**Visit note: high-rise contractor, materials handling**

Their people lose hours carrying boxed fixings and tools from the hoist to the workplace. They want a four-wheeled delivery robot for building sites, self-driving or worked by radio, which also carries their survey sensor. We expect to sell 40 a year.

- Payload is 130 kg. The load space must be at least 500 x 360 mm and 300 mm deep, with its floor no higher than 500 mm. Heavy boxes should slide in, not be lifted over a wall.
- It must drive straight through an 850 mm doorway, and be at most 1.1 m long and 1.4 m high for the hoist.
- Empty, it may weigh 95 kg, so that four people can lift it out of a rut.
- Fully loaded, it must do 5 km/h on the level, climb 8 degree ramps and hold there without power, and mount a 50 mm step. All wheels must keep contact with 50 mm under one of them.
- Turning radius over the outer tyre: 2 m at most.
- The site's chargers are 24 V. Their permit allows 1,200 W of motors in all.
- One charge must last four hours and 8 km. One person must then exchange the battery in two minutes, without tools and with the load aboard.
- Protection is IP22. Expect dust and mud.
- Emergency stop to ISO 13850, within reach from both sides.
- The sensor weighs 1.6 kg and is 310 mm high. Its 120 mm foot has four M5 threads on a 70 mm circle. It takes 48 V, 25 W through its network cable and must see all round over the load.
- Our cost should stay below 9,000 euros, without the sensor.

We have our usual machine shop, sheet-metal shop, welding and assembly. Outside we can buy castings, forgings, mouldings, extrusions, printed parts, rubber goods, heat treatment, coatings and electronics.

The designer's answer:

**What a full load asks of the wheels**

I allow 86 kg for the machine, so 216 kg or 2,120 N rolls when loaded. On site ground I take 5 % rolling resistance, 106 N. An 8 degree ramp adds 295 N. With 330 mm tyres that is 400 N x 0.165 m = 66 Nm, or 33 Nm on each of two driven wheels.

The step is harder. The cargo's middle lies 131 mm behind the middle of the wheelbase, which puts 70 % of it on the rear axle. If I take that share for the whole weight, 1,480 N acts 118 mm from the step's edge: 175 Nm for the pair.

**Two wheels drive, two steer**

Skid steering with four 400 W drives needs 1,600 W, which the permit forbids. Smaller motors would still mean four drives instead of three, and tyres that scrub in every turn. Cost decides for two driven rear wheels and one steering motor, all of the same 400 W size: 1,200 W exactly.

Each rear motor gives 1.27 Nm at 3,000 rpm. A 30:1 planetary reducer makes that 35 Nm after losses, 90 Nm at peak, and 100 rpm, or 6.2 km/h. The motor brake holds 2 Nm x 30 = 60 Nm per wheel.

Motor and reducer lie in line with the wheel. Each unit ends 12 mm from the machine's middle, so the two just fit end to end and need no bevel gears or chains. A 6005 and a 6205 bearing carry the wheel shaft, and the reducer sees little but torque. At 740 N per wheel the outer bearing takes 740 x 55.5 / 27.5 = 1.5 kN.

**Keeping four tyres on broken ground**

A rigid frame lifts a wheel on the first brick. Sprung wheels need arms and dampers at each corner. I hang the front axle on one central pivot instead, free to rock 7 degrees each way between rubber wedges. A 50 mm lump under one tyre needs only 4.7 degrees over the 605 mm track.

The beam is milled from 6061-T6, 40 mm wide and 31 mm deep. I size it for one front tyre against a kerb at full thrust: 180 Nm / 0.165 m = 1,090 N, 302 mm out, or 330 Nm. Beside the 20 mm pivot bore, 11 mm of height remains, with a section modulus of 2,930 mm³, so the stress is 112 MPa. A vertical 425 N on each tyre adds 27 MPa. Together that is half of the 276 MPa at which 6061-T6 typically yields, but the bore's edge about doubles it locally, so the beam's life under repeated kerb blows has still to be worked out. Two dowels 90 mm apart take the same moment into the hull at 3.7 kN each.

**Steering that ignores bumps**

If the rack sat on the hull, rocking would pull on the tie rods and steer the wheels. So rack, pinion, reducer and motor all stand on the beam.

Turning the loaded front tyres at standstill takes about 44 Nm: 850 N on the axle, if the machine's own weight lies a little forward, x 0.8 friction x 64.5 mm from kingpin to tyre middle. At full lock the shortest steering lever is 36 mm, which makes 1.2 kN. The pinion, with 40 Nm at 20 mm radius, gives 2 kN. The arms point forward and outward, so the inner wheel turns 33 degrees and the outer 27.

**A hull folded round the battery**

The hull is 2 mm steel, laser-cut, folded and welded, 260 mm wide between the tyres. It is frame and electrics housing in one. A tube frame would still need a housing. Moulded or pressed skins lose on cost: one 40,000 euro tool adds 1,000 euros to each machine in its first year. Deck and side panels are therefore folded from 1.5 mm steel.

The 24 V, 36 Ah pack lies above the motors and slides out at the tail. Under a deck hatch it would be trapped beneath the cargo. It runs on two acetal strips into a blind-mating socket, and a door with two lever latches holds it in.

**A light box on stock bearers**

The box uses about 2.6 dm³ of sheet. In aluminium that is 7 kg; in steel of the same thickness it is 20 kg, and the machine passes 95 kg. So walls and floor are 2 mm aluminium, riveted at folded lips and angle profiles, with a 3 mm tailgate that folds down for sliding boxes in. Three lengths of strut channel carry the box across two T-slot rails. Both are stock profiles that need only sawing and drilling.

**Holding the sensor above the load**

A folded 6 mm aluminium bracket, 180 mm wide, rises in front of the box to a shelf at 918 mm. A 5 g jolt on the 1.6 kg sensor gives 78 N, about 345 mm above the upper bolts: 27 MPa at the holes. The electronics cabinet hangs at the same four points. A hollow post props the shelf and leads the sensor's cable down. A small lidar for navigation stands on the cabinet's roof.

**Stopping and wiring**

Two mushroom buttons lie in series. Either one cuts the supply to brake coils, torque enable and drive relays, while the computer stays on. At their rated currents all loads together draw 64 A, behind a 70 A fuse. Only the steering motor's phase and encoder leads cross the rocking joint, in a free loop. Two plugged cables join deck and cabinet.

**Building and servicing**

The hull is welded and coated first. Rear drives and front axle are built on the bench and bolted on. Then come boards, steering gear, wiring, battery tunnel, deck, wheels, box and mast. Each rear drive comes out sideways after its wheel, four screws and its plugs. Blade fuses are reached from below, and the main fuse through the empty battery tunnel.

**Check against the visit note**

- Payload 130 kg: to be tested. The drives are worked out for it all but their motors' heating, the front beam all but its fatigue life, the box floor and its bearers are not.
- Load space: met. The flat floor between the bolt washers is 400 mm wide, the top opening 599 mm long, the depth 348 mm and the floor height 418 mm. The tailgate lets boxes slide in, over rivet heads that stand 2.4 mm above the floor at its hinge.
- Size: met, 745 mm wide with the wheels straight, 982 mm long over the key, 1,228 mm high. On lock the front tyres swing out further, so doorways must be entered straight.
- Mass: likely to be missed, to be weighed. I allow 86 kg, but adding up the pieces gives about 93.4 kg. That leaves 1.6 kg to the limit, for the wiring, the parts on the boards, the raised stop buttons and the safety scanners. Two small scanners at about 0.7 kg each leave 0.2 kg for all the rest, and the wiring alone takes more. So weight must still come off elsewhere, first by folding deck and side panels from aluminium.
- Speed: met, 6.2 km/h.
- Ramp: met for short climbs, 34 Nm per wheel at 93.4 kg against 90 at peak. Long ones aren't shown, with 35 Nm lasting and a guessed rolling resistance: the motors' heating must be worked out. Holding: met, 60 Nm against 25.
- Step: missed from standstill, to be tested with a run-up. 180 Nm against 175 is almost no margin, at 93.4 kg it is 1 Nm too little, at 95 kg 2 Nm, and the edge asks for a friction of about 1. It needs a run-up at 0.5 m/s. At the friction of 0.8 that I take for steering, the tyres slip from standstill and more torque won't help: would the buyer lay a wedge at such steps? Until he answers, this stays open.
- Wheel contact: met, 74 mm across the track.
- Turning: met, 1.6 to 1.75 m over the tyre.
- 24 V and 1,200 W: met, with three 400 W motors. Whether the site's chargers suit LiFePO4 cells and the 9 A charging line is still to be asked of the buyer.
- Range: not shown yet. The sum comes out just enough, but on guessed losses, so it has to be tested. At 93.4 kg driving takes 348 Wh at 70 % efficiency. The mast takes 228 Wh, and 57 Wh more if its converters lose a fifth of what they draw. Brake coils and control electronics may take 1.6 A x 24 V x 4 h = 154 Wh. Together that is 787 Wh. A 30 Ah pack holds 720 Wh and falls 67 Wh short; 36 Ah gives 864 Wh for 1.2 kg more. The 77 Wh left over would allow the safety scanners 19 W, but steering and ramps aren't in the sum and draw on them too: each metre of height climbed with the full load takes 0.9 Wh. All three must still be measured. The case fills the tunnel and can't grow, but 48 cells of 6 Ah, 33 mm thick and 71 mm long, need only 330 x 165 x 71 mm of its 400 x 170 x 112 mm. The maker must still confirm this.
- Battery exchange: no tools and no unloading, met; two minutes to be timed.
- IP22: to be tested, and so are dust and mud. Steering rack, pivots and rear hubs have seals or wipers; the tie rods' ends still need boots, and the front hubs' bearings must be ordered with their own seals.
- Emergency stop: missed, the buttons are too low. There is one on each side, but it sits 68 mm inside the box's edge and only about 360 mm above the ground, where the standard recommends at least 600, and reach may prove poor. Both must move to the outside of the box's walls, at least 600 mm up, with plugs in their leads so that the box still comes off. Still to be worked out are housings that keep switch and lead out of the load space, and the leads' way round the box's lower edge. Then the reach has to be tested.
- Sensor: its threads and supply fit, though its foot overhangs the shelf by 11 mm; its window is 260 mm above the tailgate. Met.
- Cost: not costed. Quotes and shop hours must be added up before release. Three motors of one size, stock profiles and tool-free sheet parts serve it.

Trade-offs I accept: the deck hatch opens only with the box off. The axle's pivot bracket is reamed with its hull and can't be swapped alone. The post hides 13 degrees or so to the left from the small lidar. Tyre and side panel come within an estimated 11 mm at full lock and rock, to be checked on the first machine. What I don't accept is the gap of about 100 degrees to the rear, which the bracket hides from the same lidar. Ahead it is no safeguard either: it is built for navigation, and its beam passes about 840 mm up, over anyone lying down. While the robot drives itself, safety scanners at nose and tail must stop it before it runs into anyone; together they may add 118 mm of length. Their price counts against the 9,000 euros, and their mass against the 1.6 kg that are left. Their places, the fields they watch against the robot's stopping distance, and their link into the stop circuit have still to be worked out. The model below still lacks these scanners and the raised buttons, and can't be released without both.

design.py (build123d, millimetres) builds the pieces and their assembly, and ends with product, the parts list, where each made piece names the folder of its shop programs. Its other words: bodies: what moves as one, the first standing still; joins: how the copies of a body hold; joints: a tree, each at 0 in the pose drawn; stops: copies that meet at the end of a range; loops: pins that close a linkage; couples: gears, screws, belts and cables; rolls: how it runs on the floor; order: each copy with the way it comes from, and how far; show: about six seconds of the product at work; along: threaded on before the wire is fixed; carries: the load of its use; yearly: how many are made in a year; spec: the ratings, loads, sizes and flows of such a product; drives: what moves each axis; tools: tool points with their payload; harnesses: wires and cables with their ends, holds and runs, cut to length; tolerances: datums, sizes and fits that matter, by piece. Part 1 of 4:

FILE: design.py
"""Four-wheeled building-site delivery robot: Ackermann chassis, cargo box and sensor mast.

Sizes are in the robot's own axes: x to the tail, y to its right, z up, from the ground between the axles.
The assembly is turned by HEADING, so that it stands with its nose toward +y.
Pieces on a wheel's axis are drawn along their own z, counted from the robot's middle plane.
"""
from collections import defaultdict
from functools import cache
from math import acos, cos, degrees, pi, radians, sin, sqrt, tan

from build123d import *


X, Y, Z = Vector(1, 0, 0), Vector(0, 1, 0), Vector(0, 0, 1)
O, HEADING = (0, 0, 0), -90
CUT = Mode.SUBTRACT
SIDES = {"left": -1, "right": 1}
PITCH = {2.5: 0.45, 3: 0.5, 4: 0.7, 5: 0.8, 6: 1, 8: 1.25, 10: 1.5, 12: 1.75}
CLEAR = {2.5: 2.9, 3: 3.4, 4: 4.5, 5: 5.5, 6: 6.6, 8: 9, 10: 10.2}
CLINCH_HOLE, STANDOFF_HOLE, RIVET_HOLE = {3: 4.2, 4: 5.4, 5: 6.4}, {3: 4.2, 4: 7.1}, 4.1
COATED_RIVET_HOLE = 4.3  # 4.16 under the powder
RUNNING, PRESS, N7, DOWEL_GRIP = 0.06, 0.05, 0.02, 0.03  # off a running shaft; on a pressed one; off a bearing's seat; off a bought dowel's
DOWEL_SLIP, DOWEL_POSITION = 0.03, 0.02  # on a hole that slides over a bought dowel; the zone that a dowel hole's axis keeps to
EDGE_BREAK = (0.2, 0.5)  # on cut edges that a hand meets, least and most; not drawn


def circle_of(d, count, start=0):
    """Points on a pitch circle."""
    turns = [radians(start + 360 * k / count) for k in range(count)]
    return [(d / 2 * cos(a), d / 2 * sin(a)) for a in turns]


def grid(us, vs):
    return [(u, v) for u in us for v in vs]


def about(middle, half):
    return middle - half, middle + half


def both(half):
    return -half, half


# ---------------------------------------------------------------- running gear
WHEELBASE, TRACK, TYRE_D, TYRE_W, TREAD_PITCHES = 650, 605, 330, 140, 15
REAR_X, FRONT_X, AXLE_Z, WHEEL_Y = WHEELBASE / 2, -WHEELBASE / 2, TYRE_D / 2, TRACK / 2
RIM_T, RIM_R, RIM_SEAT_R, RIM_HALF, BEAD_R = 2, 87.5, 76.2, 59, 75.6  # 4.50 x 6 inch rim
RIM_LINE = [(28.1, 1), (72, 1), (72, 36), (RIM_SEAT_R - 1, 42), (RIM_SEAT_R - 1, RIM_HALF - 1), (RIM_R, RIM_HALF - 1)]  # middle of the sheet
WHEEL_BOLTS, RIM_BOLTS, CAP_SCREWS = circle_of(80, 4), circle_of(118, 6, 30), circle_of(24, 3, 30)
VALVE_R, VALVE_Z, VALVE_BEND, VALVE_L = 73, 24, 6.5, 32
HUB_D, HUB_FLANGE_D, HUB_FLANGE_T, AXLE_WASHER_T = 56, 98, 8, 5
HUB_FACE, HUB_END, HUB_NOSE, AXLE_END, DUST_TOP = WHEEL_Y - RIM_T, 322, 330, 342, 349
CAP_D, CAP_T = 122, 3
WHEEL_TURN = {"rear left": 32, "front left": -22, "rear right": 60, "front right": 60}

# 60 mm servo face (IEC 60072): pilot 50, four M5 on a 70 circle, shaft 14 with a 5 mm key
FRAME, PILOT_D, FACE_PCD, SHAFT_D, KEY_W = 60, 50, 70, 14, 5
MOTOR_BOLTS, REDUCER_BOLTS = circle_of(FACE_PCD, 4, 45), circle_of(FACE_PCD, 4)
REDUCER_L, STATOR_L, BRAKE_L, ENCODER_L, FLANGE_T = 85, 80, 30, 25, 8
DRIVE_RATIO, STEER_RATIO, PHASE_SOCKET, MOTOR_SOCKET_H = 30, 50, 55, 7
HOUSING_W, HOUSING_END, HOUSING_BOLTS = 110, 232, grid(both(42), both(42))
HOUSING_DOWELS, HOLLOW_D, HOLLOW_IN, HOLLOW_OUT = HOUSING_BOLTS[::3], 10, 9, 5  # hollow dowels round two of the screws
CARRIER_FLANGE_T, CARRIER_END = 12, 290
INNER_BEARING, OUTER_BEARING, SEAL_AT, HUB_KEY_AT = 241, 267, 283, 304.5

PIVOT_Z, ROCK, BEAM_W = 124, 7, 40
BEAM_LOW, BEAM_HIGH, BEAM_END_H, BEAM_BEVEL = 109, 140, 22, 11
KINGPIN_Y = 238
PIN_D, SLEEVE_D, BUSH_D, BUSH_FLANGE_D, BUSH_FLANGE, END_FLOAT, O_RING = 12, 16, 20, 24, 2, 0.4, 2.5  # kingpins and rocker alike
FORK_GAP, CHEEK_GAP = (width + 2 * BUSH_FLANGE + END_FLOAT for width in (BEAM_END_H, BEAM_W))
CHEEK_T, CHEEK_Y, PIVOT_BASE_L, PIVOT_BASE_T = 10, 42, 110, 8
PIVOT_SCREWS, PIVOT_DOWELS = grid(about(FRONT_X, 45), both(32)), grid(about(FRONT_X, 45), [0])
PAD_YS, PAD_W = (56, 116), 20  # rocker stop pads
KNUCKLE_H, WEB_IN, WEB_OUT, ARM_T = 50, 263, 276, 10
FRONT_BEARINGS = (279, 308)
ARM_X, BALL_OUT_Y, BALL_IN_Y, BALL_W, BALL_LIFT, ROD_END_L = 50, 260, 114, 14, 4, 43
BALL_X, BALL_Z = FRONT_X - ARM_X, AXLE_Z + ARM_T / 2 + BALL_LIFT + BALL_W / 2

# The steering gear stands on the beam and rocks with it, so that a bump doesn't steer
MODULE, TEETH, FACE_W, BACKLASH, STEER_TURN = 2, 20, 20, 0.2, 72
RACK_D, RACK_PITCH, RACK_FLAT, RACK_GAPS, RACK_STOP, DOG_D, DOG_SLOT = 22, 7, 7, 13, 26.5, 7, 4
RACK_Z, RACK_END, RACK_NECK, RACK_TEETH = BALL_Z + BALL_W / 2 + BALL_LIFT + RACK_FLAT, BALL_IN_Y + 12, BALL_IN_Y - 15, 42
PINION_Z = RACK_Z + RACK_PITCH + MODULE * TEETH / 2
STEER_X, STEER_FRONT, STEER_Y, SHIELD_T, SHIELD_TOP = FRONT_X - BEAM_W / 2, BALL_X - 19, 72, 12, 274
LEG_Y, RACK_BORE, RACK_BUSH_L, WIPER_D, WIPER_L = 50, 25, 20, 28, 6
STEER_SCREWS, STEER_DOWELS = grid(both((LEG_Y + STEER_Y) / 2), [120]), grid(both((LEG_Y + STEER_Y) / 2), [133])
STEER_THREAD, FELT_T, FELT_W = 22, 6, 6

# ---------------------------------------------------------------- hull and skin
HULL_Y, HULL_T, PLATE_T, SKIN_T = 130, 2, 4, 1.5
FLOOR_Z, DECK_Z, TAIL_X, NOSE_X = 105, 360, 465, -473
STEP_X, STEP_Z, BULKHEAD_X, COVER_X = -216, 160, STEER_X + FELT_T - 1, -404
HOOD_X, HOOD_Z, ROD_NOTCH_Z = -436, 290, 234
DRAINS = grid((-195, 18, 248, 376, 450), both(116))
INSIDE_Y, FLOOR_TOP, HULL_TOP, TAIL_FACE = HULL_Y - HULL_T, FLOOR_Z + HULL_T, DECK_Z - SKIN_T, TAIL_X + HULL_T
NOSE_LINE = [(NOSE_X, 258), (-443, 242), (-443, 225)]
NOSE_SCREWS = grid([-461], (280, 305, 345))
COVER_Y, COVER_SCREWS, COVER_PLUG = 103, grid((-92, 0, 92), [182]), (0, 257)
COVER_CHEEK_Z, COVER_CHEEK_SCREWS = (STEP_Z, 222), grid([HULL_Y - 8], (168, 214))
COVER_BRACKET_T, TONGUE_X, TONGUE_SCREWS = 3, COVER_X + 7, grid([COVER_X + 15], both(28))
TAIL_CHEEK_X, TAIL_CHEEK_SCREWS, LINTEL_SCREW = 404, grid([453], (114, 202)), (0, 351)
TAIL_SCREWS = grid(both(119), (120, 205, 275, 343))
CROSS_MEMBERS, CROSS_TOP, CROSS_SCREW = ((30, 1), (261, -1), (389, 1)), 218, 13  # x, way of the flange
STOP_GROMMET = (-112, 296)

DECK_Y, SHOULDER = 129, 40
SHOULDER_EDGE = [(187, 186), (76, 192), (15, 169), (-166, 158), (-263, 172), (NOSE_X - 1, 147)]
SHOULDER_WINDOW = [(-238, 139), (-276, 152), (-287, 154), (-355, 144), (-348, 139)]
NAME_PLATE = [(425, 143), (406, 162), (194, 183), (234, 143)]
SKIRT_CREASE, SKIRT_FOOT = [(422, 194), (177, 208)], (185, 163)
SKIRT_WINDOW = [(117, 191), (22, 156), (102, 167)]
SKIRT_SCREWS = grid((103, -50), [116])
DECK_SCREWS = grid((452, -443), both(115))
CORNER_SCREWS, CORNER_SKIRT_SCREW = [(450, 140), (443, 146), (421, 176)], (429, 255)
PANEL_Y = 141.5
PANEL_WINDOW = [(2, 308), (-157, 321), (-132, 305), (-34, 298)]
PANEL_GILLS = [[(-60, 253), (-71, 250), (-23, 180), (1, 176)], [(-99, 246), (-109, 243), (-81, 188), (-62, 185)],
               [(-134, 239), (-139, 237), (-123, 195), (-113, 193)], [(-163, 234), (-167, 232), (-158, 202), (-153, 200)]]
PANEL_SLOTS = [(-420, 322), (-442, 306), (-460, 288), (-420, 288)]
PANEL_SCREWS, FENDER_SCREWS = [(-207, 176), (-207, 116), (-118, 116)], [(-318, 250), (-436, 252), (-458, 327)]
STOP_X, STOP_Y, STOP_COLLAR = 125, 160, 13
HATCH_X, HATCH_Y, HATCH_SCREWS = (-378, -66), 81.5, grid((-330, -220, -110), both(76))
HATCH_OPENING = (HATCH_X[0] + 14, HATCH_X[1] - 18), both(HATCH_Y - 14)
HATCH_FOAM, HATCH_GAP = 2, 1.4  # gasket, free and squeezed
ROUND_SOCKET, SERIAL_SOCKET = (-412, -26), (-412, 25)
ROUND_SCREWS, SERIAL_SCREWS = grid(both(11.5), both(11.5)), [(-10, 12.5), (10, -12.5)]
SERIAL_SHELL = [(-4, -8.5), (4, -7), (4, 7), (-4, 8.5)]  # DE-9
RAIL_X, RAIL_L, RAIL_Y, RAIL_W, RAIL_H = 5, 760, 115, 40, 15
RAIL_SCREWS, RAIL_VOID = (-350, -225, 0, 225, 345), (15, 7.5, 6.8)
RAIL_TOP, RAIL_CAP_SCREW = DECK_Z + RAIL_H, 9
RAIL_CAP_SCREWS = grid(about(RAIL_X, RAIL_L / 2 + RAIL_CAP_SCREW), both(RAIL_Y))

BATTERY_L, BATTERY_W, BATTERY_H = 400, 170, 112
TUNNEL_X, FLARE_X, STRIP_T, STRIP_Y, STRIP_RAMP = 10, 412, 5, 60, 60
STRIP_X = (TUNNEL_X + 12, TAIL_X - 9)
BATTERY_X, BATTERY_Z = TUNNEL_X + SKIN_T, CROSS_TOP + SKIN_T + STRIP_T
HANDLE_Z, HANDLE_OUT, HANDLE_SCREWS = 80, 44.5, grid(both(70), [0])
DOCK_Y, DOCK_Z, DOCK_NOSE, FUSE_Y, EAR_T = -30, 285, 15, 40, 4
DOCK_SCREWS, FUSE_SCREWS = grid(both(26), [0]), grid(both(17), [0])
BAY_Y, BAY_Z, DOOR_Y, DOOR_Z = 100, (217, 341), 110, (214, 346)
SILL_Y, SILL_Z = 62, CROSS_TOP + 2  # lifts the pack over the tunnel's edge
DOOR_AXIS, DOOR_HINGE_Y, DOOR_SWING = (TAIL_FACE + 7, 212), 84, 130
HINGE_SCREWS, HINGE_LEAF = grid(both(10), [15]), 20
DOOR_PAD_T, DOOR_STOPS = 16, grid(both(42), [BATTERY_Z + HANDLE_Z])  # foam, squeezed to 11; steel stops 1 behind the handle
LATCH_Y, LATCH_Z, LATCH_PIVOT = 82, 286, (-6, 34)
STEM_L = 24  # of a panel fitting
# tail fittings: y, z, thread
FITTINGS = {"Charge socket": (-95, 174, 22), "Accessory socket": (-42, 160, 22), "Key switch": (0, 162, 22),
            "Brake button": (-17, 193, 16), "Power button": (17, 193, 16), "Voltmeter": (92, 157, 16)}

# ---------------------------------------------------------------- electrics in the hull
BELLY_T, BELLY_RUBBER, BELLY_Z = 2, 1, FLOOR_Z - 0.8
BOARD_T, BOARD_POST = 1.6, 20
BOARD_Z = FLOOR_Z + BOARD_POST
POWER_X, POWER_SIZE, POWER_HOLES = -54, (112, 190), grid(both(51), (-90, 0)) + [(-51, 60), (51, 90)]
POWER_ROWS = {"charger": -87, "accessories": -64, "left": -22, "steering": 22, "right": 66}
CONTROL_X, CONTROL_SIZE, CONTROL_HOLES = -160, (80, 130), grid(both(35), both(60))
SERVO_X, SERVO_Y, SERVO_SIZE, SERVO_SCREWS = 135, 80, (116, 68, 32), grid(both(64), [0])
SERVO_STUDS = grid([SERVO_X + u for u, _ in SERVO_SCREWS], (-SERVO_Y, 0, SERVO_Y))
BELLY_SCREWS = grid(about(SERVO_X, 85), (-110, 0, 110))
BELLY_OPENING, BELLY_SIZE = (about(SERVO_X, 75), both(117)), (about(SERVO_X, 95), both(126))
BOARD_HOLES = [(x + u, v) for x, points in ((POWER_X, POWER_HOLES), (CONTROL_X, CONTROL_HOLES)) for u, v in points]
FUSES_X = POWER_X + 5  # the blade fuses hang under the power board
FUSE_OPENING, FUSE_COVER_SIZE, FUSE_COVER_SCREWS = (about(FUSES_X, 40), both(100)), (about(FUSES_X, 57), both(110)), grid(about(FUSES_X, 49), both(75))
RESISTOR_X, RESISTOR_Y, RESISTOR_SIZE, RESISTOR_SCREWS = 437, 53, (48, 76, 28), grid([0], both(44))
RESISTOR_STUDS = [(RESISTOR_X, y + v) for y in both(RESISTOR_Y) for _, v in RESISTOR_SCREWS]
RESISTOR_TIE_X = REAR_X - 10  # holds the sleeved leads under the motor, within a finger's reach

# ---------------------------------------------------------------- cargo box
BEARER_X, BEARER, BEARER_L, BEARER_T = (-121, 170, 369), 41, 490, 2.5  # 41 x 41 strut channel
BOX_FRONT, BOX_REAR, BOX_Y, BOX_H, BOX_T = -183, 445, 248, 350, 2
BOX_Z = RAIL_TOP + BEARER
BOX_TOP, TRIM_H, FLOOR_BOLT_Y = BOX_Z + BOX_H, 20, 220
STRUT_WASHER_T, FRONT_RIM_LEG, FRONT_RIM_T = 5, 30, 3
LAP_XS, LAP_Y = (BOX_FRONT + 12, BOX_FRONT + 24), BOX_Y - 13  # rivets through the rim angles' corners
LOW_RIVET, HIGH_RIVET = BOX_Z + 15, BOX_TOP - 33
SIDE_RIVETS, FRONT_RIVETS = (-148, -105, -10, 140, 240, 347, 398), (-200, -120, 120, 200)
RIM_RIVETS, FRONT_RIM_RIVETS, CORNER_RIVETS = (-130, 80, 260), (-210, -120, 120, 210), (50, 165, 280)
GATE_T, GATE_Y, GATE_H, GATE_SWING, LEAF_T = 3, 250, 465, 151, 1.5
GATE_X = BOX_REAR + BOX_T + LEAF_T
GATE_AXIS, GATE_HINGE_Y, GATE_RIVETS = (GATE_X, BOX_Z - 3), 220, (-200, -100, 0, 100, 200)
STAPLE_X, HASP_AXIS, PIN_Y = 390, (GATE_X, -BOX_Y - 6), -BOX_Y - 14

# ---------------------------------------------------------------- mast
SHIM_T, CABINET_GAP = 1.5, 20
BRACKET_X, BRACKET_T, BRACKET_Y, SHELF_Z, SHELF_END = BOX_FRONT - SHIM_T, 6, 90, 918, -298
CABINET_X, CABINET_Z, CABINET_W, CABINET_H = BRACKET_X - BRACKET_T - CABINET_GAP, 600, 230, 400
CABINET_DEEP, LID_DEEP, CABINET_T, CABINET_R = 124, 12, 1.5, 14
LID_LAP, LID_FOAM, LID_GAP = 2.5, 6, 4  # the rim laps the shell; gasket, free and squeezed
CABINET_TOP, CABINET_IN = CABINET_Z + CABINET_H / 2, CABINET_X - BOX_T
LID_X = CABINET_IN - CABINET_DEEP - LID_GAP
PILLARS = grid(both(CABINET_W / 2 - CABINET_R), both(CABINET_H / 2 - CABINET_R))
MAST_YS, MAST_ZS = both(70), (LOW_RIVET, HIGH_RIVET - 5)  # through the floor's lip and the rim angle
MAST_WASHER = (6.4, 17, 3)  # DIN 7349
MAST_BOLTS = grid(MAST_YS, MAST_ZS)
GEAR_PLATE_SCREWS, GEAR_PLATE_T, STANDOFF_H = grid(both(88), both(160)), 3, 10
DOME_X, DOME_SCREWS, DOME_TURN = -249, circle_of(70, 4, 45), -68
LIDAR_X, LIDAR_SCREWS = -262, grid(both(22), both(22))
POST, LIDAR_GROMMET = (-266, -86), (-290, -52)
AERIAL = (-298, 66)
LID_SOCKETS = {"power": (-80, 616), "serial": (-80, 486)}
# units on the mounting plate: y, z, width, height, depth
UNITS = {"Computer": (10, 515, 140, 110, 42), "Converter": (-20, 635, 60, 50, 28),
         "Router": (30, 725, 100, 60, 26), "Inertial sensor": (62, 630, 36, 36, 20)}


# ================================================================ features
def frame(origin, z_dir=Z, x_dir=None):
    z_dir = Vector(z_dir).normalized()
    hint = Vector(x_dir) if x_dir is not None else X if abs(z_dir.X) < 0.9 else Y
    return Plane(origin, hint - z_dir * hint.dot(z_dir), z_dir)


def plan(z=0):
    """Sketch plane in x and y."""
    return Plane.XY.offset(z)


def side_view(y=0):
    """Sketch plane in x and z; it faces left."""
    return Plane.XZ.offset(-y)


def end_view(x=0):
    """Sketch plane in y and z; it faces the tail."""
    return Plane.YZ.offset(x)


def spots(plane, points):
    return [plane.from_local_coords((u, v, 0)) for u, v in points]


def mirrored(half):
    """A whole outline from the half with positive u."""
    return half + [(-u, *rest) for u, *rest in reversed(half) if u]


def outline(plane, corners, r=0):
    """A polygon sketch; r rounds every corner, a third number one corner."""
    points = [c[:2] for c in corners]
    area = sum(a[0] * b[1] - a[1] * b[0] for a, b in zip(points, points[1:] + points[:1]))
    with BuildSketch(plane) as sketch:
        Polygon(*(points if area > 0 else points[::-1]), align=None)
        if r:
            fillet(sketch.vertices(), r)
        for u, v, radius in (c for c in corners if len(c) == 3):
            fillet(sketch.vertices().sort_by_distance((u, v, 0))[0], radius)
    return sketch.sketch


def pad(plane, corners, depth, r=0, mode=Mode.ADD):
    extrude(outline(plane, corners, r), depth, dir=plane.z_dir, mode=mode)


def slab(plane, us, vs, depth, r=0, mode=Mode.ADD):
    pad(plane, [(us[0], vs[0]), (us[1], vs[0]), (us[1], vs[1]), (us[0], vs[1])], depth, r, mode)


def bosses(plane, points, d, depth, mode=Mode.ADD):
    with BuildSketch(plane) as sketch:
        with Locations(*points):
            Circle(d / 2)
    extrude(sketch.sketch, depth, dir=plane.z_dir, mode=mode)


def holes(plane, points, d, depth):
    bosses(plane, points, d, depth, CUT)


def disc(z, d, depth, mode=Mode.ADD):
    bosses(plan(z), [(0, 0)], d, depth, mode)


def hexagon(z, flats, depth, mode=Mode.ADD):
    pad(plan(z), circle_of(flats / cos(pi / 6), 6), depth, mode=mode)


def tapped(plane, points, d, depth):
    """Blind threads, their core holes four pitches deeper."""
    holes(plane, points, d, depth)
    holes(plane, points, round(d - PITCH[d], 1), depth + 4 * PITCH[d] * (1 if depth > 0 else -1))


def turn(profile, mode=Mode.ADD):
    """Revolves corners (radius, z) about z."""
    revolve(outline(Plane.XZ, profile), Axis.Z, mode=mode)


def stepped(start, steps, lead=0.5):
    """Corners (radius, z) of steps (diameter, end), with a lead-in at both ends; a bore's lead is negative."""
    corners = []
    for d, end in steps:
        corners += [(d / 2, start), (d / 2, end)]
        start = end
    (r0, z0), (r1, z1) = corners[0], corners[-1]
    return [(r0 - lead, z0), (r0, z0 + abs(lead)), *corners[1:-1], (r1, z1 - abs(lead)), (r1 - lead, z1)]


def shaft(start, outside, inside=None, lead=0.5):
    """A turned body from its outside and inside steps."""
    bore = stepped(start, inside, -lead) if inside else [(0, start), (0, outside[-1][1])]
    turn(stepped(start, outside, lead) + bore[::-1])


def blind_bore(mouth, d, depth):
    turn([(0, mouth), (d / 2 + 0.5, mouth), (d / 2, mouth + 0.5), (d / 2, mouth + depth), (0, mouth + depth)], CUT)


def fold(t, r, out, base, *flanges):
    """Sheet metal of thickness t and inside radius r. The base is a polygon with its metal on the side away from out.
    Each flange is a polygon whose first edge lies on an edge of an earlier one; it gets a bend and two reliefs there."""
    relief = max(t, 1.5)
    rings = [[Vector(p) for p in ring] for ring in (base, *flanges)]
    faces = [Face(Wire.make_polygon(ring)) for ring in rings]
    whole, bends = list(faces), []
    normals = [faces[0].normal_at() * (1 if faces[0].normal_at().dot(out) > 0 else -1)]
    for k in range(1, len(rings)):
        a, b = rings[k][:2]
        along, middle = (b - a).normalized(), (a + b) / 2
        parent = min(range(k), key=lambda i: whole[i].distance_to(middle))
        inward = {}
        for i in (parent, k):
            way = whole[i].normal_at().cross(along)
            inward[i] = way if whole[i].is_inside(middle + way * 0.2, 0.001) else -way
        angle = (-inward[parent]).get_angle(inward[k])
        hinge = (-inward[parent]).cross(inward[k]).normalized()
        normal = normals[parent]
        normals.append(normal.rotate(Axis(O, hinge), angle))
        radius = -(r + t) if inward[k].dot(normal) < 0 else r
        setback = abs(radius) * tan(radians(angle / 2))
        low, high = 0, (b - a).length
        for i, way in inward.items():
            p, q = a - along * relief, b + along * relief
            strip = Face(Wire.make_polygon([p - way * relief, q - way * relief, q + way * setback, p + way * setback]))
            faces[i] = max(faces[i].cut(strip).faces(), key=lambda face: face.area)
            rim = [v.center() - a for v in faces[i].vertices()]
            ends = [v.dot(along) for v in rim if abs(v.dot(way) - setback) < 0.001]
            low, high = max(low, min(ends)), min(high, max(ends))
        p, q = (a + along * s + inward[parent] * setback for s in (low, high))
        section = Face(Wire.make_polygon([p, q, q - normal * t, p - normal * t]))
        bends.append((section, Axis(p + normal * radius, hinge), angle))
    for face, normal in zip(faces, normals):
        extrude(face, t, dir=-normal)
    for section, axis, angle in bends:
        revolve(section, axis, angle)


def across(a, b, half):
    """The face that runs across the robot between two points (x, z) of a side view."""
    return [(a[0], -half, a[1]), (a[0], half, a[1]), (b[0], half, b[1]), (b[0], -half, b[1])]


def lengthwise(a, b, xs):
    """The face that runs along the robot between two points (y, z) of an end view."""
    return [(xs[0], *a), (xs[1], *a), (xs[1], *b), (xs[0], *b)]


def facet(a, b, c):
    """The plane through three corners on the right side, facing outward."""
    normal = (Vector(b) - Vector(a)).cross(Vector(c) - Vector(a))
    return frame(a, normal if normal.Y > 0 else -normal)


def on(plane, x, z):
    """The point of a facet that a side view has at x, z."""
    n, p = plane.z_dir, plane.origin
    return Vector(x, p.Y - (n.X * (x - p.X) + n.Z * (z - p.Z)) / n.Y, z)


def under(plane, x, y):
    """The point of a facet that a plan has at x, y."""
    n, p = plane.z_dir, plane.origin
    return Vector(x, y, p.Z - (n.X * (x - p.X) + n.Y * (y - p.Y)) / n.Z)


def handed(point, side):
    x, y, z = point
    return Vector(x, side * y, z)


def local(plane, points):
    return [tuple(plane.to_local_coords(p))[:2] for p in points]


def window(plane, points, side=1, r=1):
    """Cuts a window square through a facet of the skin."""
    plane = frame(handed(plane.origin, side), handed(plane.z_dir, side)).offset(0.5)
    pad(plane, local(plane, [handed(p, side) for p in points]), -SKIN_T - 1, r, CUT)


def other_hand(part):
    with BuildPart() as piece:
        add(part)
        mirror(about=Plane.XZ, mode=Mode.REPLACE)
    return piece.part


SHOULDER_FACE = frame((0, DECK_Y, DECK_Z), (0, sin(radians(SHOULDER)), cos(radians(SHOULDER))))
SKIN_Y = HULL_Y + SKIN_T


def shoulder(points):
    return [under(SHOULDER_FACE, x, y) for x, y in points]


def on_shoulder(x, y, side):
    return frame(handed(under(SHOULDER_FACE, x, y), side), handed(SHOULDER_FACE.z_dir, side))


SKIRT_FACE = facet(*shoulder(SKIRT_CREASE), (SKIRT_FOOT[0], SKIN_Y, SKIRT_FOOT[1]))


def corner_screws(side):
    """Seats of the screws that hold a ribbed corner."""
    skirt = frame(handed(on(SKIRT_FACE, *CORNER_SKIRT_SCREW), side), handed(SKIRT_FACE.z_dir, side))
    return [on_shoulder(x, y, side) for x, y in CORNER_SCREWS] + [skirt]


# ================================================================ hull
@cache
def make_hull_side_right():
    wall, flange_x, flange_z = side_view(HULL_Y), (NOSE_X + 23, TAIL_X - 6), (FLOOR_Z + 6, HULL_TOP - 8)
    edge = [(TAIL_X, FLOOR_Z), (TAIL_X, flange_z[1]), (flange_x[1], HULL_TOP), (flange_x[0], HULL_TOP),
            (flange_x[0], HULL_TOP - 4), (NOSE_X, HULL_TOP - 4), *NOSE_LINE,
            (COVER_X, NOSE_LINE[-1][1]), (STEER_FRONT, ROD_NOTCH_Z), (BULKHEAD_X, ROD_NOTCH_Z), (BULKHEAD_X, STEP_Z), (STEP_X, STEP_Z), (STEP_X, FLOOR_Z)]
    with BuildPart() as piece:
        fold(HULL_T, HULL_T, Y, spots(wall, edge),
             lengthwise((HULL_Y, HULL_TOP), (HULL_Y - 26, HULL_TOP), flange_x),
             spots(end_view(TAIL_X), grid([HULL_Y], flange_z) + grid([HULL_Y - 18], flange_z[::-1])))
        holes(wall, [(REAR_X, AXLE_Z)], 86, HULL_T)
        holes(wall, [(REAR_X + u, AXLE_Z + v) for u, v in HOUSING_BOLTS], HOLLOW_D + 0.2, HULL_T)
        holes(wall, SKIRT_SCREWS + PANEL_SCREWS + TAIL_CHEEK_SCREWS, CLINCH_HOLE[4], HULL_T)
        holes(wall, FENDER_SCREWS, STANDOFF_HOLE[4], HULL_T)
        holes(wall, NOSE_SCREWS, CLEAR[4], HULL_T)
        holes(wall, [STOP_GROMMET], 16, HULL_T)
        holes(plan(HULL_TOP), [(RAIL_X + x, RAIL_Y) for x in RAIL_SCREWS], CLINCH_HOLE[5], -HULL_T)
        holes(plan(HULL_TOP), [p for p in DECK_SCREWS + RAIL_CAP_SCREWS if p[1] > 0], CLINCH_HOLE[4], -HULL_T)
        holes(end_view(TAIL_X), [p for p in TAIL_SCREWS if p[0] > 0], CLINCH_HOLE[4], -HULL_T)
    return piece.part


@cache
def make_hull_side_left():
    return other_hand(make_hull_side_right())


@cache
def make_hull_floor():
    with BuildPart() as piece:
        fold(HULL_T, HULL_T, -Z, across((TAIL_X, FLOOR_Z), (STEP_X, FLOOR_Z), INSIDE_Y),
             across((STEP_X, FLOOR_Z), (STEP_X, STEP_Z), INSIDE_Y))
        for opening in (BELLY_OPENING, FUSE_OPENING):
            slab(plan(FLOOR_Z), *opening, HULL_T, 5, CUT)
        holes(plan(FLOOR_Z), BELLY_SCREWS + FUSE_COVER_SCREWS, CLINCH_HOLE[4], HULL_T)
        holes(plan(FLOOR_Z), BOARD_HOLES, STANDOFF_HOLE[3], HULL_T)
        holes(plan(FLOOR_Z), RESISTOR_STUDS, 4, HULL_T)
        holes(plan(FLOOR_Z), DRAINS, 6, HULL_T)
    return piece.part


def floor_cover(size, screws, t):
    slab(plan(), *size, -t, 8)
    holes(plan(), screws, CLEAR[4], -t)


@cache
def make_belly_plate():
    """Carries and cools the three servo drives."""
    with BuildPart() as piece:
        floor_cover(BELLY_SIZE, BELLY_SCREWS, BELLY_T)
        holes(plan(), SERVO_STUDS, 4, -BELLY_T)
    return piece.part


@cache
def make_belly_gasket():
    with BuildPart() as piece:
        floor_cover(BELLY_SIZE, BELLY_SCREWS, BELLY_RUBBER)
        slab(plan(), *BELLY_OPENING, -BELLY_RUBBER, 5, CUT)
    return piece.part


@cache
def make_fuse_cover():
    """Opens on all the blade fuses from below, with box and load in place."""
    with BuildPart() as piece:
        floor_cover(FUSE_COVER_SIZE, FUSE_COVER_SCREWS, BELLY_T)
    return piece.part


@cache
def make_fuse_gasket():
    with BuildPart() as piece:
        floor_cover(FUSE_COVER_SIZE, FUSE_COVER_SCREWS, BELLY_RUBBER)
        slab(plan(), *FUSE_OPENING, -BELLY_RUBBER, 5, CUT)
    return piece.part


@cache
def make_cross_member():
    """Ties the sides together and carries the battery tunnel."""
    with BuildPart() as piece:
        fold(HULL_T, HULL_T, -X, across((0, FLOOR_TOP), (0, CROSS_TOP), INSIDE_Y), across((0, CROSS_TOP), (22, CROSS_TOP), INSIDE_Y))
        for ys in ((-114, -6), (6, 114)):
            slab(end_view(), ys, (122, 203), HULL_T, 12, CUT)
        holes(plan(CROSS_TOP), grid([CROSS_SCREW], both(STRIP_Y)), CLINCH_HOLE[4], -HULL_T)
    return piece.part


@cache
def make_axle_doubler():
    """Spans between two cross members and leads the rear wheel's moment into them."""
    with BuildPart() as piece:
        slab(plan(), [x - REAR_X for x, _ in CROSS_MEMBERS[1:]], both(CROSS_TOP - AXLE_Z), PLATE_T, 2)
        disc(0, 86, PLATE_T, CUT)
        holes(plan(), HOUSING_BOLTS, HOLLOW_D + 0.5, PLATE_T)
    return piece.part


@cache
def make_axle_plate():
    """The rocker hangs under it; its tongue passes between the steering gear's legs."""
    face = plan(STEP_Z)
    half = [(INSIDE_Y, STEP_X + HULL_T), (INSIDE_Y, BULKHEAD_X), (CHEEK_Y + 4, BULKHEAD_X), (CHEEK_Y, BULKHEAD_X - 4), (CHEEK_Y, TONGUE_X)]
    with BuildPart() as piece:
        pad(face, [(x, y) for y, x in mirrored(half)], PLATE_T)
        holes(face, PIVOT_SCREWS, 10.5, PLATE_T)
        holes(face, PIVOT_DOWELS, 8, PLATE_T)
        holes(face, TONGUE_SCREWS, 5, PLATE_T)
    return piece.part


@cache
def make_cover_bracket():
    low = STEP_Z - COVER_BRACKET_T
    arms = mirrored([(CHEEK_Y, low), (CHEEK_Y, low + 15), (COVER_Y, low + 15), (COVER_Y, low + 35)])
    with BuildPart() as piece:
        fold(COVER_BRACKET_T, COVER_BRACKET_T, -Z, across((COVER_X + 23, low), (COVER_X, low), CHEEK_Y), spots(end_view(COVER_X), arms[-1:] + arms[:-1]))
        holes(plan(low), TONGUE_SCREWS, CLEAR[5], COVER_BRACKET_T)
        holes(end_view(COVER_X), COVER_SCREWS, CLINCH_HOLE[5], COVER_BRACKET_T)
    return piece.part


def reducer_window(x, grow, depth, mode):
    """The room in which the steering reducer swings."""
    pad(end_view(x), mirrored([(43 + grow, PINION_Z - 37 - grow), (53 + grow, PINION_Z + 36 + grow)]), depth, 5 + grow, mode)


@cache
def make_steering_bulkhead():
    """Shuts the hull off from the wheel wells, from the axle plate up to the deck."""
    flange = HULL_TOP - HULL_T - 0.3
    brow = mirrored([(INSIDE_Y, HOOD_Z), (INSIDE_Y, flange - 2), (INSIDE_Y - 2, flange), (HULL_Y - 26.5, flange), (HULL_Y - 26.5, HULL_TOP - 0.3)])
    with BuildPart() as piece:
        fold(HULL_T, HULL_T, -X, across((BULKHEAD_X, STEP_Z + PLATE_T), (BULKHEAD_X, HOOD_Z), INSIDE_Y),
             across((BULKHEAD_X, HOOD_Z), (HOOD_X, HOOD_Z), INSIDE_Y), spots(end_view(HOOD_X), brow[-1:] + brow[:-1]))
        reducer_window(BULKHEAD_X, 0, HULL_T, CUT)
    return piece.part


@cache
def make_bulkhead_felt():
    """Wipes on the back of the steering housing."""
    with BuildPart() as piece:
        reducer_window(0, FELT_W, -FELT_T, Mode.ADD)
        reducer_window(0, 0, -FELT_T, CUT)
    return piece.part


@cache
def make_steering_cover():
    face, (low, high) = end_view(COVER_X), COVER_CHEEK_Z
    with BuildPart() as piece:
        pad(face, mirrored([(HULL_Y, low), (HULL_Y, high), (COVER_Y, high), (COVER_Y, 240), (36, HOOD_Z - 3)]), -HULL_T, 3)
        holes(face, COVER_SCREWS, CLEAR[5], -HULL_T)
        holes(face, mirrored(COVER_CHEEK_SCREWS), CLINCH_HOLE[4], -HULL_T)
        holes(face, [COVER_PLUG], 16.3, -HULL_T)
    return piece.part


@cache
def make_cover_cheek():
    with BuildPart() as piece:
        slab(end_view(-SKIN_T / 2), (COVER_Y, HULL_Y + 3), COVER_CHEEK_Z, SKIN_T, 3)
        holes(end_view(-SKIN_T / 2), COVER_CHEEK_SCREWS, CLEAR[4], SKIN_T)
    return piece.part


@cache
def make_cover_plug():
    with BuildPart() as piece:
        shaft(-8, [(16, 1)])
        hexagon(0, 20, 4)
        disc(4, 13, 3)
    return piece.part


@cache
def make_tail_cheek():
    with BuildPart() as piece:
        slab(side_view(SKIN_T / 2), (TAIL_CHEEK_X, TAIL_X), (FLOOR_Z, 211), SKIN_T, 2)
        holes(side_view(SKIN_T / 2), TAIL_CHEEK_SCREWS, CLEAR[4], SKIN_T)
    return piece.part


@cache
def make_nose_plate():
    half, top, (brow, chin, lip) = INSIDE_Y, HULL_TOP - 1, NOSE_LINE
    face = end_view(NOSE_X)
    flanges = []
    for side in both(1):
        for ring in ([(brow[0], 32, brow[1]), (brow[0], half - 5, brow[1]), (chin[0], half - 5, chin[1]), (chin[0], 45, chin[1])],
                     [(chin[0], 45, chin[1]), (chin[0], half - 5, chin[1]), (lip[0], half - 5, lip[1]), (lip[0], 53, lip[1])],
                     spots(side_view(half), [(NOSE_X, 270), (NOSE_X, top - 4), (NOSE_X + 20, top - 4), (NOSE_X + 20, 270)])):
            flanges.append([handed(p, side) for p in ring])
    edge = [(20, 280), (32, brow[1]), (half - 5, brow[1]), (half - 5, 270), (half, 270), (half, top - 4), (half - 5, top - 4), (half - 5, top)]
    with BuildPart() as piece:
        fold(HULL_T, HULL_T, -X, spots(face, mirrored(edge)), *flanges)
        with BuildSketch(face):
            for u, v in grid(both(1), both(1)):
                with Locations((54 * u, 305 + 22 * v)):
                    SlotOverall(64, 6, rotation=23 * u * v)
        extrude(amount=HULL_T, mode=CUT)
        holes(side_view(half), NOSE_SCREWS, CLINCH_HOLE[4], 2 * half)
        holes(end_view(lip[0]), grid(both(114), [lip[1] + 6]), CLEAR[4], HULL_T)
    return piece.part


@cache
def make_tail_panel():
    face = end_view(TAIL_X)
    with BuildPart() as piece:
        pad(face, mirrored([(HULL_Y, FLOOR_Z, 2), (HULL_Y, HULL_TOP - 2.5), (HULL_Y - 2.5, HULL_TOP - 0.3)]), HULL_T)
        pad(face, mirrored([(SILL_Y, SILL_Z), (SILL_Y + 3, BAY_Z[0]), (BAY_Y, BAY_Z[0], 3), (BAY_Y, BAY_Z[1], 3)]), HULL_T, mode=CUT)
        holes(face, TAIL_SCREWS, CLEAR[4], HULL_T)
        holes(face, [LINTEL_SCREW], CLINCH_HOLE[4], HULL_T)
        holes(face, [(y + u, DOOR_AXIS[1] - v) for y in both(DOOR_HINGE_Y) for u, v in HINGE_SCREWS], CLINCH_HOLE[4], HULL_T)
        for y, z, thread in FITTINGS.values():
            holes(face, [(y, z)], thread + 0.3, HULL_T)
    return piece.part


@cache
def make_battery_door():
    face = end_view(TAIL_FACE)
    with BuildPart() as piece:
        slab(face, both(DOOR_Y), DOOR_Z, HULL_T, 4)
        holes(face, [(y + u, DOOR_AXIS[1] + v) for y in both(DOOR_HINGE_Y) for u, v in HINGE_SCREWS], CLINCH_HOLE[4], HULL_T)
        holes(face, DOOR_STOPS, STANDOFF_HOLE[4], HULL_T)
        for y in both(LATCH_Y):
            slab(face, about(y, 12.2), about(LATCH_Z, 46.2), HULL_T, 2, CUT)
    return piece.part


@cache
def make_door_pad():
    """Presses on the battery's handle and keeps the pack in its socket."""
    with BuildPart() as piece:
        slab(plan(), both(30), both(12), DOOR_PAD_T, 3)
    return piece.part


@cache
def make_battery_tunnel():
    """Walls and lips flare out to the bay's opening; with the pack out, the main fuse is pulled through the end wall."""
    half, top, xs = BATTERY_W / 2 + 0.5 + SKIN_T, BATTERY_Z + BATTERY_H + 0.5 + SKIN_T, (TUNNEL_X + 6, FLARE_X)
    floor = mirrored([(70, TUNNEL_X), (70, xs[0]), (half, xs[0]), (half, xs[1]), (74, xs[1]), (74, TAIL_X - 4)])
    walls = [ring for side in both(1) for ring in (lengthwise((side * half, CROSS_TOP), (side * half, top), xs),
                                                   lengthwise((side * half, top), (side * (half - 20), top), xs))]
    mouth, zs, ys = BAY_Y + SKIN_T, (CROSS_TOP + 9, top - 9), (half - 20, half - 6)
    flares = [[handed(p, side) for p in ring] for side in both(1) for ring in (
        [(FLARE_X, half, zs[0]), (FLARE_X, half, zs[1]), (TAIL_X - 3, mouth, zs[1]), (TAIL_X - 3, mouth, zs[0])],
        [(FLARE_X, ys[0], top), (FLARE_X, ys[1], top), (FLARE_X + 38, ys[1], top + 11), (FLARE_X + 38, ys[0], top + 11)])]
    with BuildPart() as piece:
        fold(SKIN_T, SKIN_T, -Z, [(x, y, CROSS_TOP) for y, x in floor], *walls, *flares, across((TUNNEL_X, CROSS_TOP), (TUNNEL_X, 325), 70))
        for x in (88, 214, 340):  # lightening windows
            slab(side_view(half), about(x, 52), (245, 312), 2 * half, 10, CUT)
            slab(plan(CROSS_TOP), about(x, 52), both(38), SKIN_T, 10, CUT)
        holes(plan(CROSS_TOP), grid([x + way * CROSS_SCREW for x, way in CROSS_MEMBERS], both(STRIP_Y)), CLEAR[4], SKIN_T)
        slab(end_view(TUNNEL_X), about(DOCK_Y, 18.5), about(DOCK_Z, 8.5), SKIN_T, 1, CUT)
        slab(end_view(TUNNEL_X), about(FUSE_Y, 9), about(DOCK_Z, 26), SKIN_T, 2, CUT)
        holes(end_view(TUNNEL_X), [(y + u, DOCK_Z) for y, screws in ((DOCK_Y, DOCK_SCREWS), (FUSE_Y, FUSE_SCREWS)) for u, _ in screws], 3, SKIN_T)
    return piece.part


@cache
def make_slide_strip():
    ramp = STRIP_T / 2 * tan(radians(STRIP_RAMP))
    with BuildPart() as piece:
        pad(side_view(10), [(STRIP_X[0], 0), (STRIP_X[1] + ramp, 0), (STRIP_X[1] - ramp, STRIP_T), (STRIP_X[0], STRIP_T)], 20)
        with Locations(*[(x + way * CROSS_SCREW, 0, STRIP_T) for x, way in CROSS_MEMBERS]):
            CounterSinkHole(CLEAR[4] / 2, 5, counter_sink_angle=90)
    return piece.part


@cache
def make_battery_handle():
    path = [(-79, 3), (-56, 3), (-56, HANDLE_OUT), (56, HANDLE_OUT), (56, 3), (79, 3)]
    with BuildPart() as piece:
        fold(3, 4, Z, *[across(path[i], path[k], 10) for i, k in ((2, 3), (2, 1), (1, 0), (3, 4), (4, 5))])
        holes(plan(), HANDLE_SCREWS, CLEAR[5], 3)
    return piece.part


# ================================================================ skin
@cache
def make_deck():
    nose = NOSE_X - 1
    top = mirrored([(DECK_Y, TAIL_FACE), (DECK_Y, nose), (68, nose), (56, nose + 10)])
    crease = shoulder(SKIRT_CREASE)
    foot = [under(SKIRT_FACE, x, SKIN_Y) for x in (SKIRT_FOOT[0], -66)]
    rings = [shoulder([(nose, DECK_Y), (TAIL_FACE, DECK_Y)] + SKIRT_CREASE + SHOULDER_EDGE),
             [*crease, on(SKIRT_FACE, 141, 234), on(SKIRT_FACE, -62, 133), foot[1], foot[0], on(SKIRT_FACE, 258, 228), on(SKIRT_FACE, 452, 228)],
             [*foot, (-84, SKIN_Y, FLOOR_TOP), (160, SKIN_Y, FLOOR_TOP)]]
    face = plan(DECK_Z)
    with BuildPart() as piece:
        fold(SKIN_T, SKIN_T, Z, [(x, y, DECK_Z) for y, x in top], *[[handed(p, side) for p in ring] for side in both(1) for ring in rings])
        for side in both(1):
            window(SHOULDER_FACE, shoulder(SHOULDER_WINDOW), side)
            window(SKIRT_FACE, [on(SKIRT_FACE, x, z) for x, z in SKIRT_WINDOW], side, 0.8)
            holes(on_shoulder(STOP_X, STOP_Y, side).offset(1), [(0, 0)], 16.3, -4)
            for seat in corner_screws(side):
                holes(seat.offset(1), [(0, 0)], CLEAR[3], -4)
        holes(side_view(SKIN_Y), SKIRT_SCREWS, CLEAR[4], 2 * SKIN_Y)
        slab(face, *HATCH_OPENING, -SKIN_T, 8, CUT)
        holes(face, HATCH_SCREWS, CLINCH_HOLE[4], -SKIN_T)
        holes(face, DECK_SCREWS + RAIL_CAP_SCREWS, CLEAR[4], -SKIN_T)
        holes(face, grid([RAIL_X + x for x in RAIL_SCREWS], both(RAIL_Y)), CLEAR[5], -SKIN_T)
        holes(face, [ROUND_SOCKET], 21, -SKIN_T)
        slab(face, about(SERIAL_SOCKET[0], 6.5), about(SERIAL_SOCKET[1], 10.5), -SKIN_T, 2, CUT)
        for (x, y), screws in ((ROUND_SOCKET, ROUND_SCREWS), (SERIAL_SOCKET, SERIAL_SCREWS)):
            holes(face, [(x + u, y + v) for u, v in screws], CLINCH_HOLE[3], -SKIN_T)
    return piece.part

@cache
def make_side_panel_right():
    """Five facets: a ledge in the shoulder's notch, the cheek, the gills, a foot on the hull and the front fender."""
    ledge = shoulder([(66, 192), (-192, 164), (-166, 159.5), (14, 170.5)])
    cheek = facet(ledge[0], ledge[1], (-211, PANEL_Y + 1.5, 236))
    crease = [on(cheek, 66, 295), on(cheek, -208, 237)]
    gills = facet(*crease, (-2, SKIN_Y, 164))
    foot = [under(gills, x, SKIN_Y) for x in (-8, STEP_X + 2)]
    knee = [under(cheek, x, PANEL_Y) for x in (-222, -335)]
    gill_top = crease[0] + (crease[1] - crease[0]) * 0.39
    fender = side_view(PANEL_Y)
    square = lambda plane, bend=knee: (bend[1] - bend[0]).normalized().cross(plane.z_dir) * 2.5  # edges meet a bend square
    above, below = -square(cheek, crease), square(gills, crease)
    with BuildPart() as piece:
        fold(SKIN_T, SKIN_T, Y,
             [ledge[0], ledge[1], on(cheek, -204, 327), on(cheek, -263, 321), knee[1] - square(cheek), knee[1], knee[0], knee[0] - square(cheek),
              crease[1] + above, crease[1], gill_top, gill_top + above, crease[0]],
             ledge,
             [gill_top, crease[1], crease[1] + below, foot[1], foot[0], on(gills, 35, 185), gill_top + below],
             [*foot, *spots(side_view(SKIN_Y), [(STEP_X + 2, FLOOR_TOP + 3), (STEP_X + 5, FLOOR_TOP), (-96, FLOOR_TOP), (-63, 137)])],
             [*knee, knee[1] - square(fender),
              *spots(fender, [(NOSE_X, 341), (NOSE_X, 320), (-463, 306), (NOSE_X, 292), (NOSE_X, 262), (-455, 262), (-441, 238)]), knee[0] - square(fender)])
        window(cheek, [on(cheek, x, z) for x, z in PANEL_WINDOW])
        for gill in PANEL_GILLS:
            window(gills, [on(gills, x, z) for x, z in gill])
        with BuildSketch(fender):
            with Locations(*PANEL_SLOTS):
                SlotOverall(16, 4)
        extrude(amount=SKIN_T, mode=CUT)
        holes(fender, FENDER_SCREWS, CLEAR[4], SKIN_T)
        holes(side_view(SKIN_Y), PANEL_SCREWS, CLEAR[4], SKIN_T)
    return piece.part


@cache
def make_side_panel_left():
    return other_hand(make_side_panel_right())


@cache
def make_ribbed_corner_right():
    inner, outer, front = Vector(TAIL_X - 2, HULL_Y + 0.4), Vector(419, 194), 406
    back = frame(inner, (outer - inner).cross(Z), outer - inner)
    with BuildPart() as piece:
        pad(plan(212), [(front, inner.Y), (inner.X, inner.Y), (outer.X, outer.Y), (front, outer.Y)], 150)
        split(bisect_by=SHOULDER_FACE.offset(-SKIN_T), keep=Keep.BOTTOM)
        split(bisect_by=SKIRT_FACE.offset(-SKIN_T), keep=Keep.BOTTOM)
        split(bisect_by=side_view(190), keep=Keep.TOP)
        with BuildSketch(back):
            with Locations(*grid([46], range(228, 345, 8))):
                Rectangle(80, 4)
        extrude(amount=-3, mode=CUT)
        pad(plan(268), [(front, 134), (450, 134), (440, 149), (front, 149)], 54, mode=CUT)  # hollow
        for seat in corner_screws(1):
            holes(seat, [(0, 0)], 2.3, -12)
    return piece.part


@cache
def make_ribbed_corner_left():
    return other_hand(make_ribbed_corner_right())


@cache
def make_name_plate():
    with BuildPart() as piece:
        pad(plan(), local(SHOULDER_FACE, shoulder(NAME_PLATE)), 0.5, 1.5)
    return piece.part


def hatch_blank(t):
    front, rear = HATCH_X
    half = [(54, front), (HATCH_Y, front + 11), (HATCH_Y, rear - 10), (43, rear), (33, rear - 8)]
    pad(plan(), [(x, y) for y, x in mirrored(half)], t, 3)
    holes(plan(), HATCH_SCREWS, CLEAR[4], t)


@cache
def make_hatch():
    with BuildPart() as piece:
        hatch_blank(SKIN_T)
    return piece.part


@cache
def make_hatch_gasket():
    with BuildPart() as piece:
        hatch_blank(HATCH_FOAM)
        slab(plan(), *HATCH_OPENING, HATCH_FOAM, 8, CUT)
    return piece.part


@cache
def make_stop_guard():
    """An oval dish with a horn before and behind the mushroom."""
    with BuildPart() as piece:
        with BuildSketch():
            SlotOverall(80, 52)
        extrude(amount=26, taper=12)
        turn([(0, 3), (18, 3), (24, 27), (0, 27)], CUT)
        pad(side_view(30), mirrored([(11, 9, 4), (20, 27)]), 60, mode=CUT)
        disc(0, 16.4, 3, CUT)
    return piece.part


@cache
def make_rail():
    """40 x 15 T-slot profile for M6 slot nuts."""
    end = end_view(-RAIL_L / 2)
    with BuildPart() as piece:
        pad(end, mirrored([(RAIL_W / 2, 0, 1), (RAIL_W / 2, RAIL_H, 1.5)]), RAIL_L)
        pad(end, mirrored([(10, 4, 1), (10, 12), (5, 12), (5, RAIL_H)]), RAIL_L, mode=CUT)
        holes(end, grid(both(RAIL_VOID[0]), [RAIL_VOID[1]]), RAIL_VOID[2], RAIL_L)
        holes(plan(), grid(RAIL_SCREWS, [0]), CLEAR[5], 4)
    return piece.part


@cache
def make_rail_cap():
    with BuildPart() as piece:
        pad(side_view(RAIL_W / 2), [(0, 0), (16, 0), (7, RAIL_H, 1.5), (0, RAIL_H)], RAIL_W)
        pad(side_view(11), [(4, 3), (16, 3), (16, RAIL_H), (4, RAIL_H)], 22, mode=CUT)
        holes(plan(), [(RAIL_CAP_SCREW, 0)], CLEAR[4], 3)
        bosses(end_view(), grid(both(RAIL_VOID[0]), [RAIL_VOID[1]]), RAIL_VOID[2] - 0.5, -8)
    return piece.part


# ================================================================ wheels
@cache
def make_tyre():
    """13 x 5.50-6 with its tube; long and short grooves alternate in a herringbone."""
    crown, edge = TYRE_D / 2, TYRE_W / 2
    arc_r, bead = 78, RIM_HALF - RIM_T
    shoulder_at = (crown - arc_r + arc_r * cos(radians(59)), arc_r * sin(radians(59)))

    def groove(side, first):
        sections = []
        for k in range(5):
            a = radians(first + (71 - first) * k / 4)
            sweep_back = 12 * (1 - degrees(a) / 71) ** 2
            corners = [(crown - arc_r + r * cos(a), w, side * r * sin(a)) for r, w in ((arc_r + 2, -3), (arc_r + 2, 3), (arc_r - 3.5, 0))]
            sections.append(Wire.make_polygon(corners).rotate(Axis.Z, sweep_back))
        return Solid.make_loft(sections)

    with BuildPart() as piece:
        with BuildSketch(Plane.XZ):
            with BuildLine():
                ThreePointArc((shoulder_at[0], -shoulder_at[1]), (crown, 0), shoulder_at)
                for side in both(1):
                    ThreePointArc((shoulder_at[0], side * shoulder_at[1]), (114, side * edge), (RIM_R + 1, side * bead))
                    Line((RIM_R + 1, side * bead), (RIM_SEAT_R + 5, side * bead))
                    Line((RIM_SEAT_R + 5, side * bead), (BEAD_R, side * (bead - 5)))
                Line((BEAD_R, 5 - bead), (BEAD_R, bead - 5))
            make_face()
        revolve(axis=Axis.Z)
        turn([(RIM_SEAT_R + 3, 10 - bead), (124, -60), (153, -28), (153, 28), (124, 60), (RIM_SEAT_R + 3, bead - 10)], CUT)
        for side in both(1):  # rim guard rib
            turn([(r, side * z) for r, z in ((RIM_R + 6, bead + 3), (RIM_R + 6, bead + 7), (RIM_R + 9, bead + 9), (RIM_R + 11, bead + 7))])
        step = 360 / TREAD_PITCHES
        grooves = [(groove(side, first), phase + (side > 0) * step / 2) for side in both(1) for first, phase in ((-2, 3), (26, 3 + step / 2))]
        add([cutter.rotate(Axis.Z, phase + k * step) for cutter, phase in grooves for k in range(TREAD_PITCHES)], mode=CUT)
    return piece.part


def rim_face(side):
    """Corners of the rim's inner (1) or outer (-1) face, with their radii."""
    half = side * RIM_T / 2
    (r0, z0), (r1, _), (_, z2), (r3, z3), (_, z4), (r5, _) = RIM_LINE
    return [(r0, z0 + half), (r1 - half, z0 + half, 5 - half), (r1 - half, z2 + half / 4, 6 + half),
            (r3 - half, z3 + half / 4, 6 - half), (r3 - half, z4 + half, 5 + half), (r5, z4 + half)]


@cache
def make_rim_half():
    with BuildPart() as piece:
        turn(rim_face(1) + rim_face(-1)[::-1])
        holes(plan(), WHEEL_BOLTS, CLEAR[8], RIM_T)
        holes(plan(), RIM_BOLTS, CLEAR[6], RIM_T)
        holes(end_view(60), [(0, VALVE_Z)], 8.2, 20)
    return piece.part


@cache
def make_valve():
    """Bent stem with a Schrader 8V1 mouth."""
    with BuildPart() as piece:
        shaft(-3, [(10, 0), (8.2, 2)], lead=0.3)
        with BuildSketch(plan(1)):
            Circle(3)
        revolve(axis=Axis((VALVE_BEND, 0, 1), Y), revolution_arc=90)
        bosses(end_view(VALVE_BEND), [(0, 1 + VALVE_BEND)], 6, VALVE_L - VALVE_BEND)
        bosses(end_view(VALVE_L), [(0, 1 + VALVE_BEND)], 7.7, -8)
    return piece.part


@cache
def make_hub_cap():
    rim = CAP_D / 2
    with BuildPart() as piece:
        turn([(0, 0), (rim - 9, 0), (rim - 2.5, -5), (rim - 2.5, -10), (rim, -10), (rim, -3.5, 2), (rim - 8, CAP_T, 3), (0, CAP_T)])
        pad(plan(CAP_T), circle_of(100, 3, 90), 1.5, 2)
        pad(plan(CAP_T), circle_of(80, 3, 90), 1.5, mode=CUT)
        turn([(17.5, CAP_T - 0.6), (18.7, CAP_T - 0.6), (18.7, CAP_T), (17.5, CAP_T)], CUT)
        with BuildSketch():
            with PolarLocations(37, 3, 30):
                SlotOverall(46, 6, rotation=90)
        extrude(amount=CAP_T, mode=CUT)
        holes(plan(), CAP_SCREWS, CLEAR[3], CAP_T)
    return piece.part


DUST_CAP = dict(start=HUB_END + 1, outside=[(47 - N7 + PRESS, HUB_NOSE), (HUB_D - 2, DUST_TOP)])
DUST_BORE = (40, DUST_TOP - 5 - DUST_CAP["start"])  # diameter, depth


@cache
def make_dust_cap():
    """Pressed into the hub's nose."""
    with BuildPart() as piece:
        shaft(**DUST_CAP)
        blind_bore(DUST_CAP["start"], *DUST_BORE)
        holes(plan(DUST_TOP), CAP_SCREWS, 3, -5)
    return piece.part


HUB_OUTSIDE = [(HUB_FLANGE_D, HUB_FACE), (HUB_D, HUB_NOSE)]
FRONT_HUB = dict(start=FRONT_BEARINGS[0], outside=[(HUB_D, HUB_FACE - HUB_FLANGE_T), *HUB_OUTSIDE],
                 inside=[(47 - N7, FRONT_BEARINGS[0] + 14), (41, FRONT_BEARINGS[1]), (47 - N7, HUB_NOSE)])  # seats of two 6204
REAR_HUB = dict(start=OUTER_BEARING + 15, outside=[(32, HUB_FACE - HUB_FLANGE_T), *HUB_OUTSIDE], inside=[(20, HUB_END), (47 - N7, HUB_NOSE)])
HUB_KEYWAY = (6, 12.8)  # DIN 6885 for a 20 shaft: width, depth from the axis
DRIVE_KEYWAY = (KEY_W, 9.3)  # DIN 6885 for a 14 shaft


@cache
def make_front_hub():
    with BuildPart() as piece:
        shaft(**FRONT_HUB)
        holes(plan(HUB_FACE), WHEEL_BOLTS, 8, -HUB_FLANGE_T)
    return piece.part


@cache
def make_rear_hub():
    with BuildPart() as piece:
        shaft(**REAR_HUB)
        holes(plan(HUB_FACE), WHEEL_BOLTS, 8, -HUB_FLANGE_T)
        slab(plan(REAR_HUB["start"]), (0, HUB_KEYWAY[1]), both(HUB_KEYWAY[0] / 2), 50, mode=CUT)
    return piece.part


def sleeve(d, bore, length):
    return dict(start=0, outside=[(d, length)], inside=[(bore, length)], lead=0.3)


REAR_SPACER = sleeve(30, 25.2, OUTER_BEARING - INNER_BEARING - 12)
FRONT_SPACER = sleeve(26, 20.2, FRONT_BEARINGS[1] - FRONT_BEARINGS[0] - 14)
HUB_RING, BALL_SPACER = sleeve(26, 20.2, FRONT_BEARINGS[0] - WEB_OUT), sleeve(14, 10.2, BALL_LIFT)
AXLE_WASHER = sleeve(26, 12.5, AXLE_WASHER_T)


def turned(sizes):
    with BuildPart() as piece:
        shaft(**sizes)
    return piece.part


@cache
def make_rear_spacer():
    return turned(REAR_SPACER)


@cache
def make_front_spacer():
    return turned(FRONT_SPACER)


@cache
def make_hub_ring():
    return turned(HUB_RING)


@cache
def make_axle_washer():
    return turned(AXLE_WASHER)


@cache
def make_ball_spacer():
    return turned(BALL_SPACER)


# ================================================================ rear axle
def four_fold(eighth):
    """An outline with the symmetry of a square, from its corners between 0 and 45 degrees."""
    quarter = eighth + [(v, u) for u, v in reversed(eighth) if u != v]
    return [(u * c - v * s, u * s + v * c) for c, s in ((1, 0), (0, 1), (-1, 0), (0, -1)) for u, v in quarter]
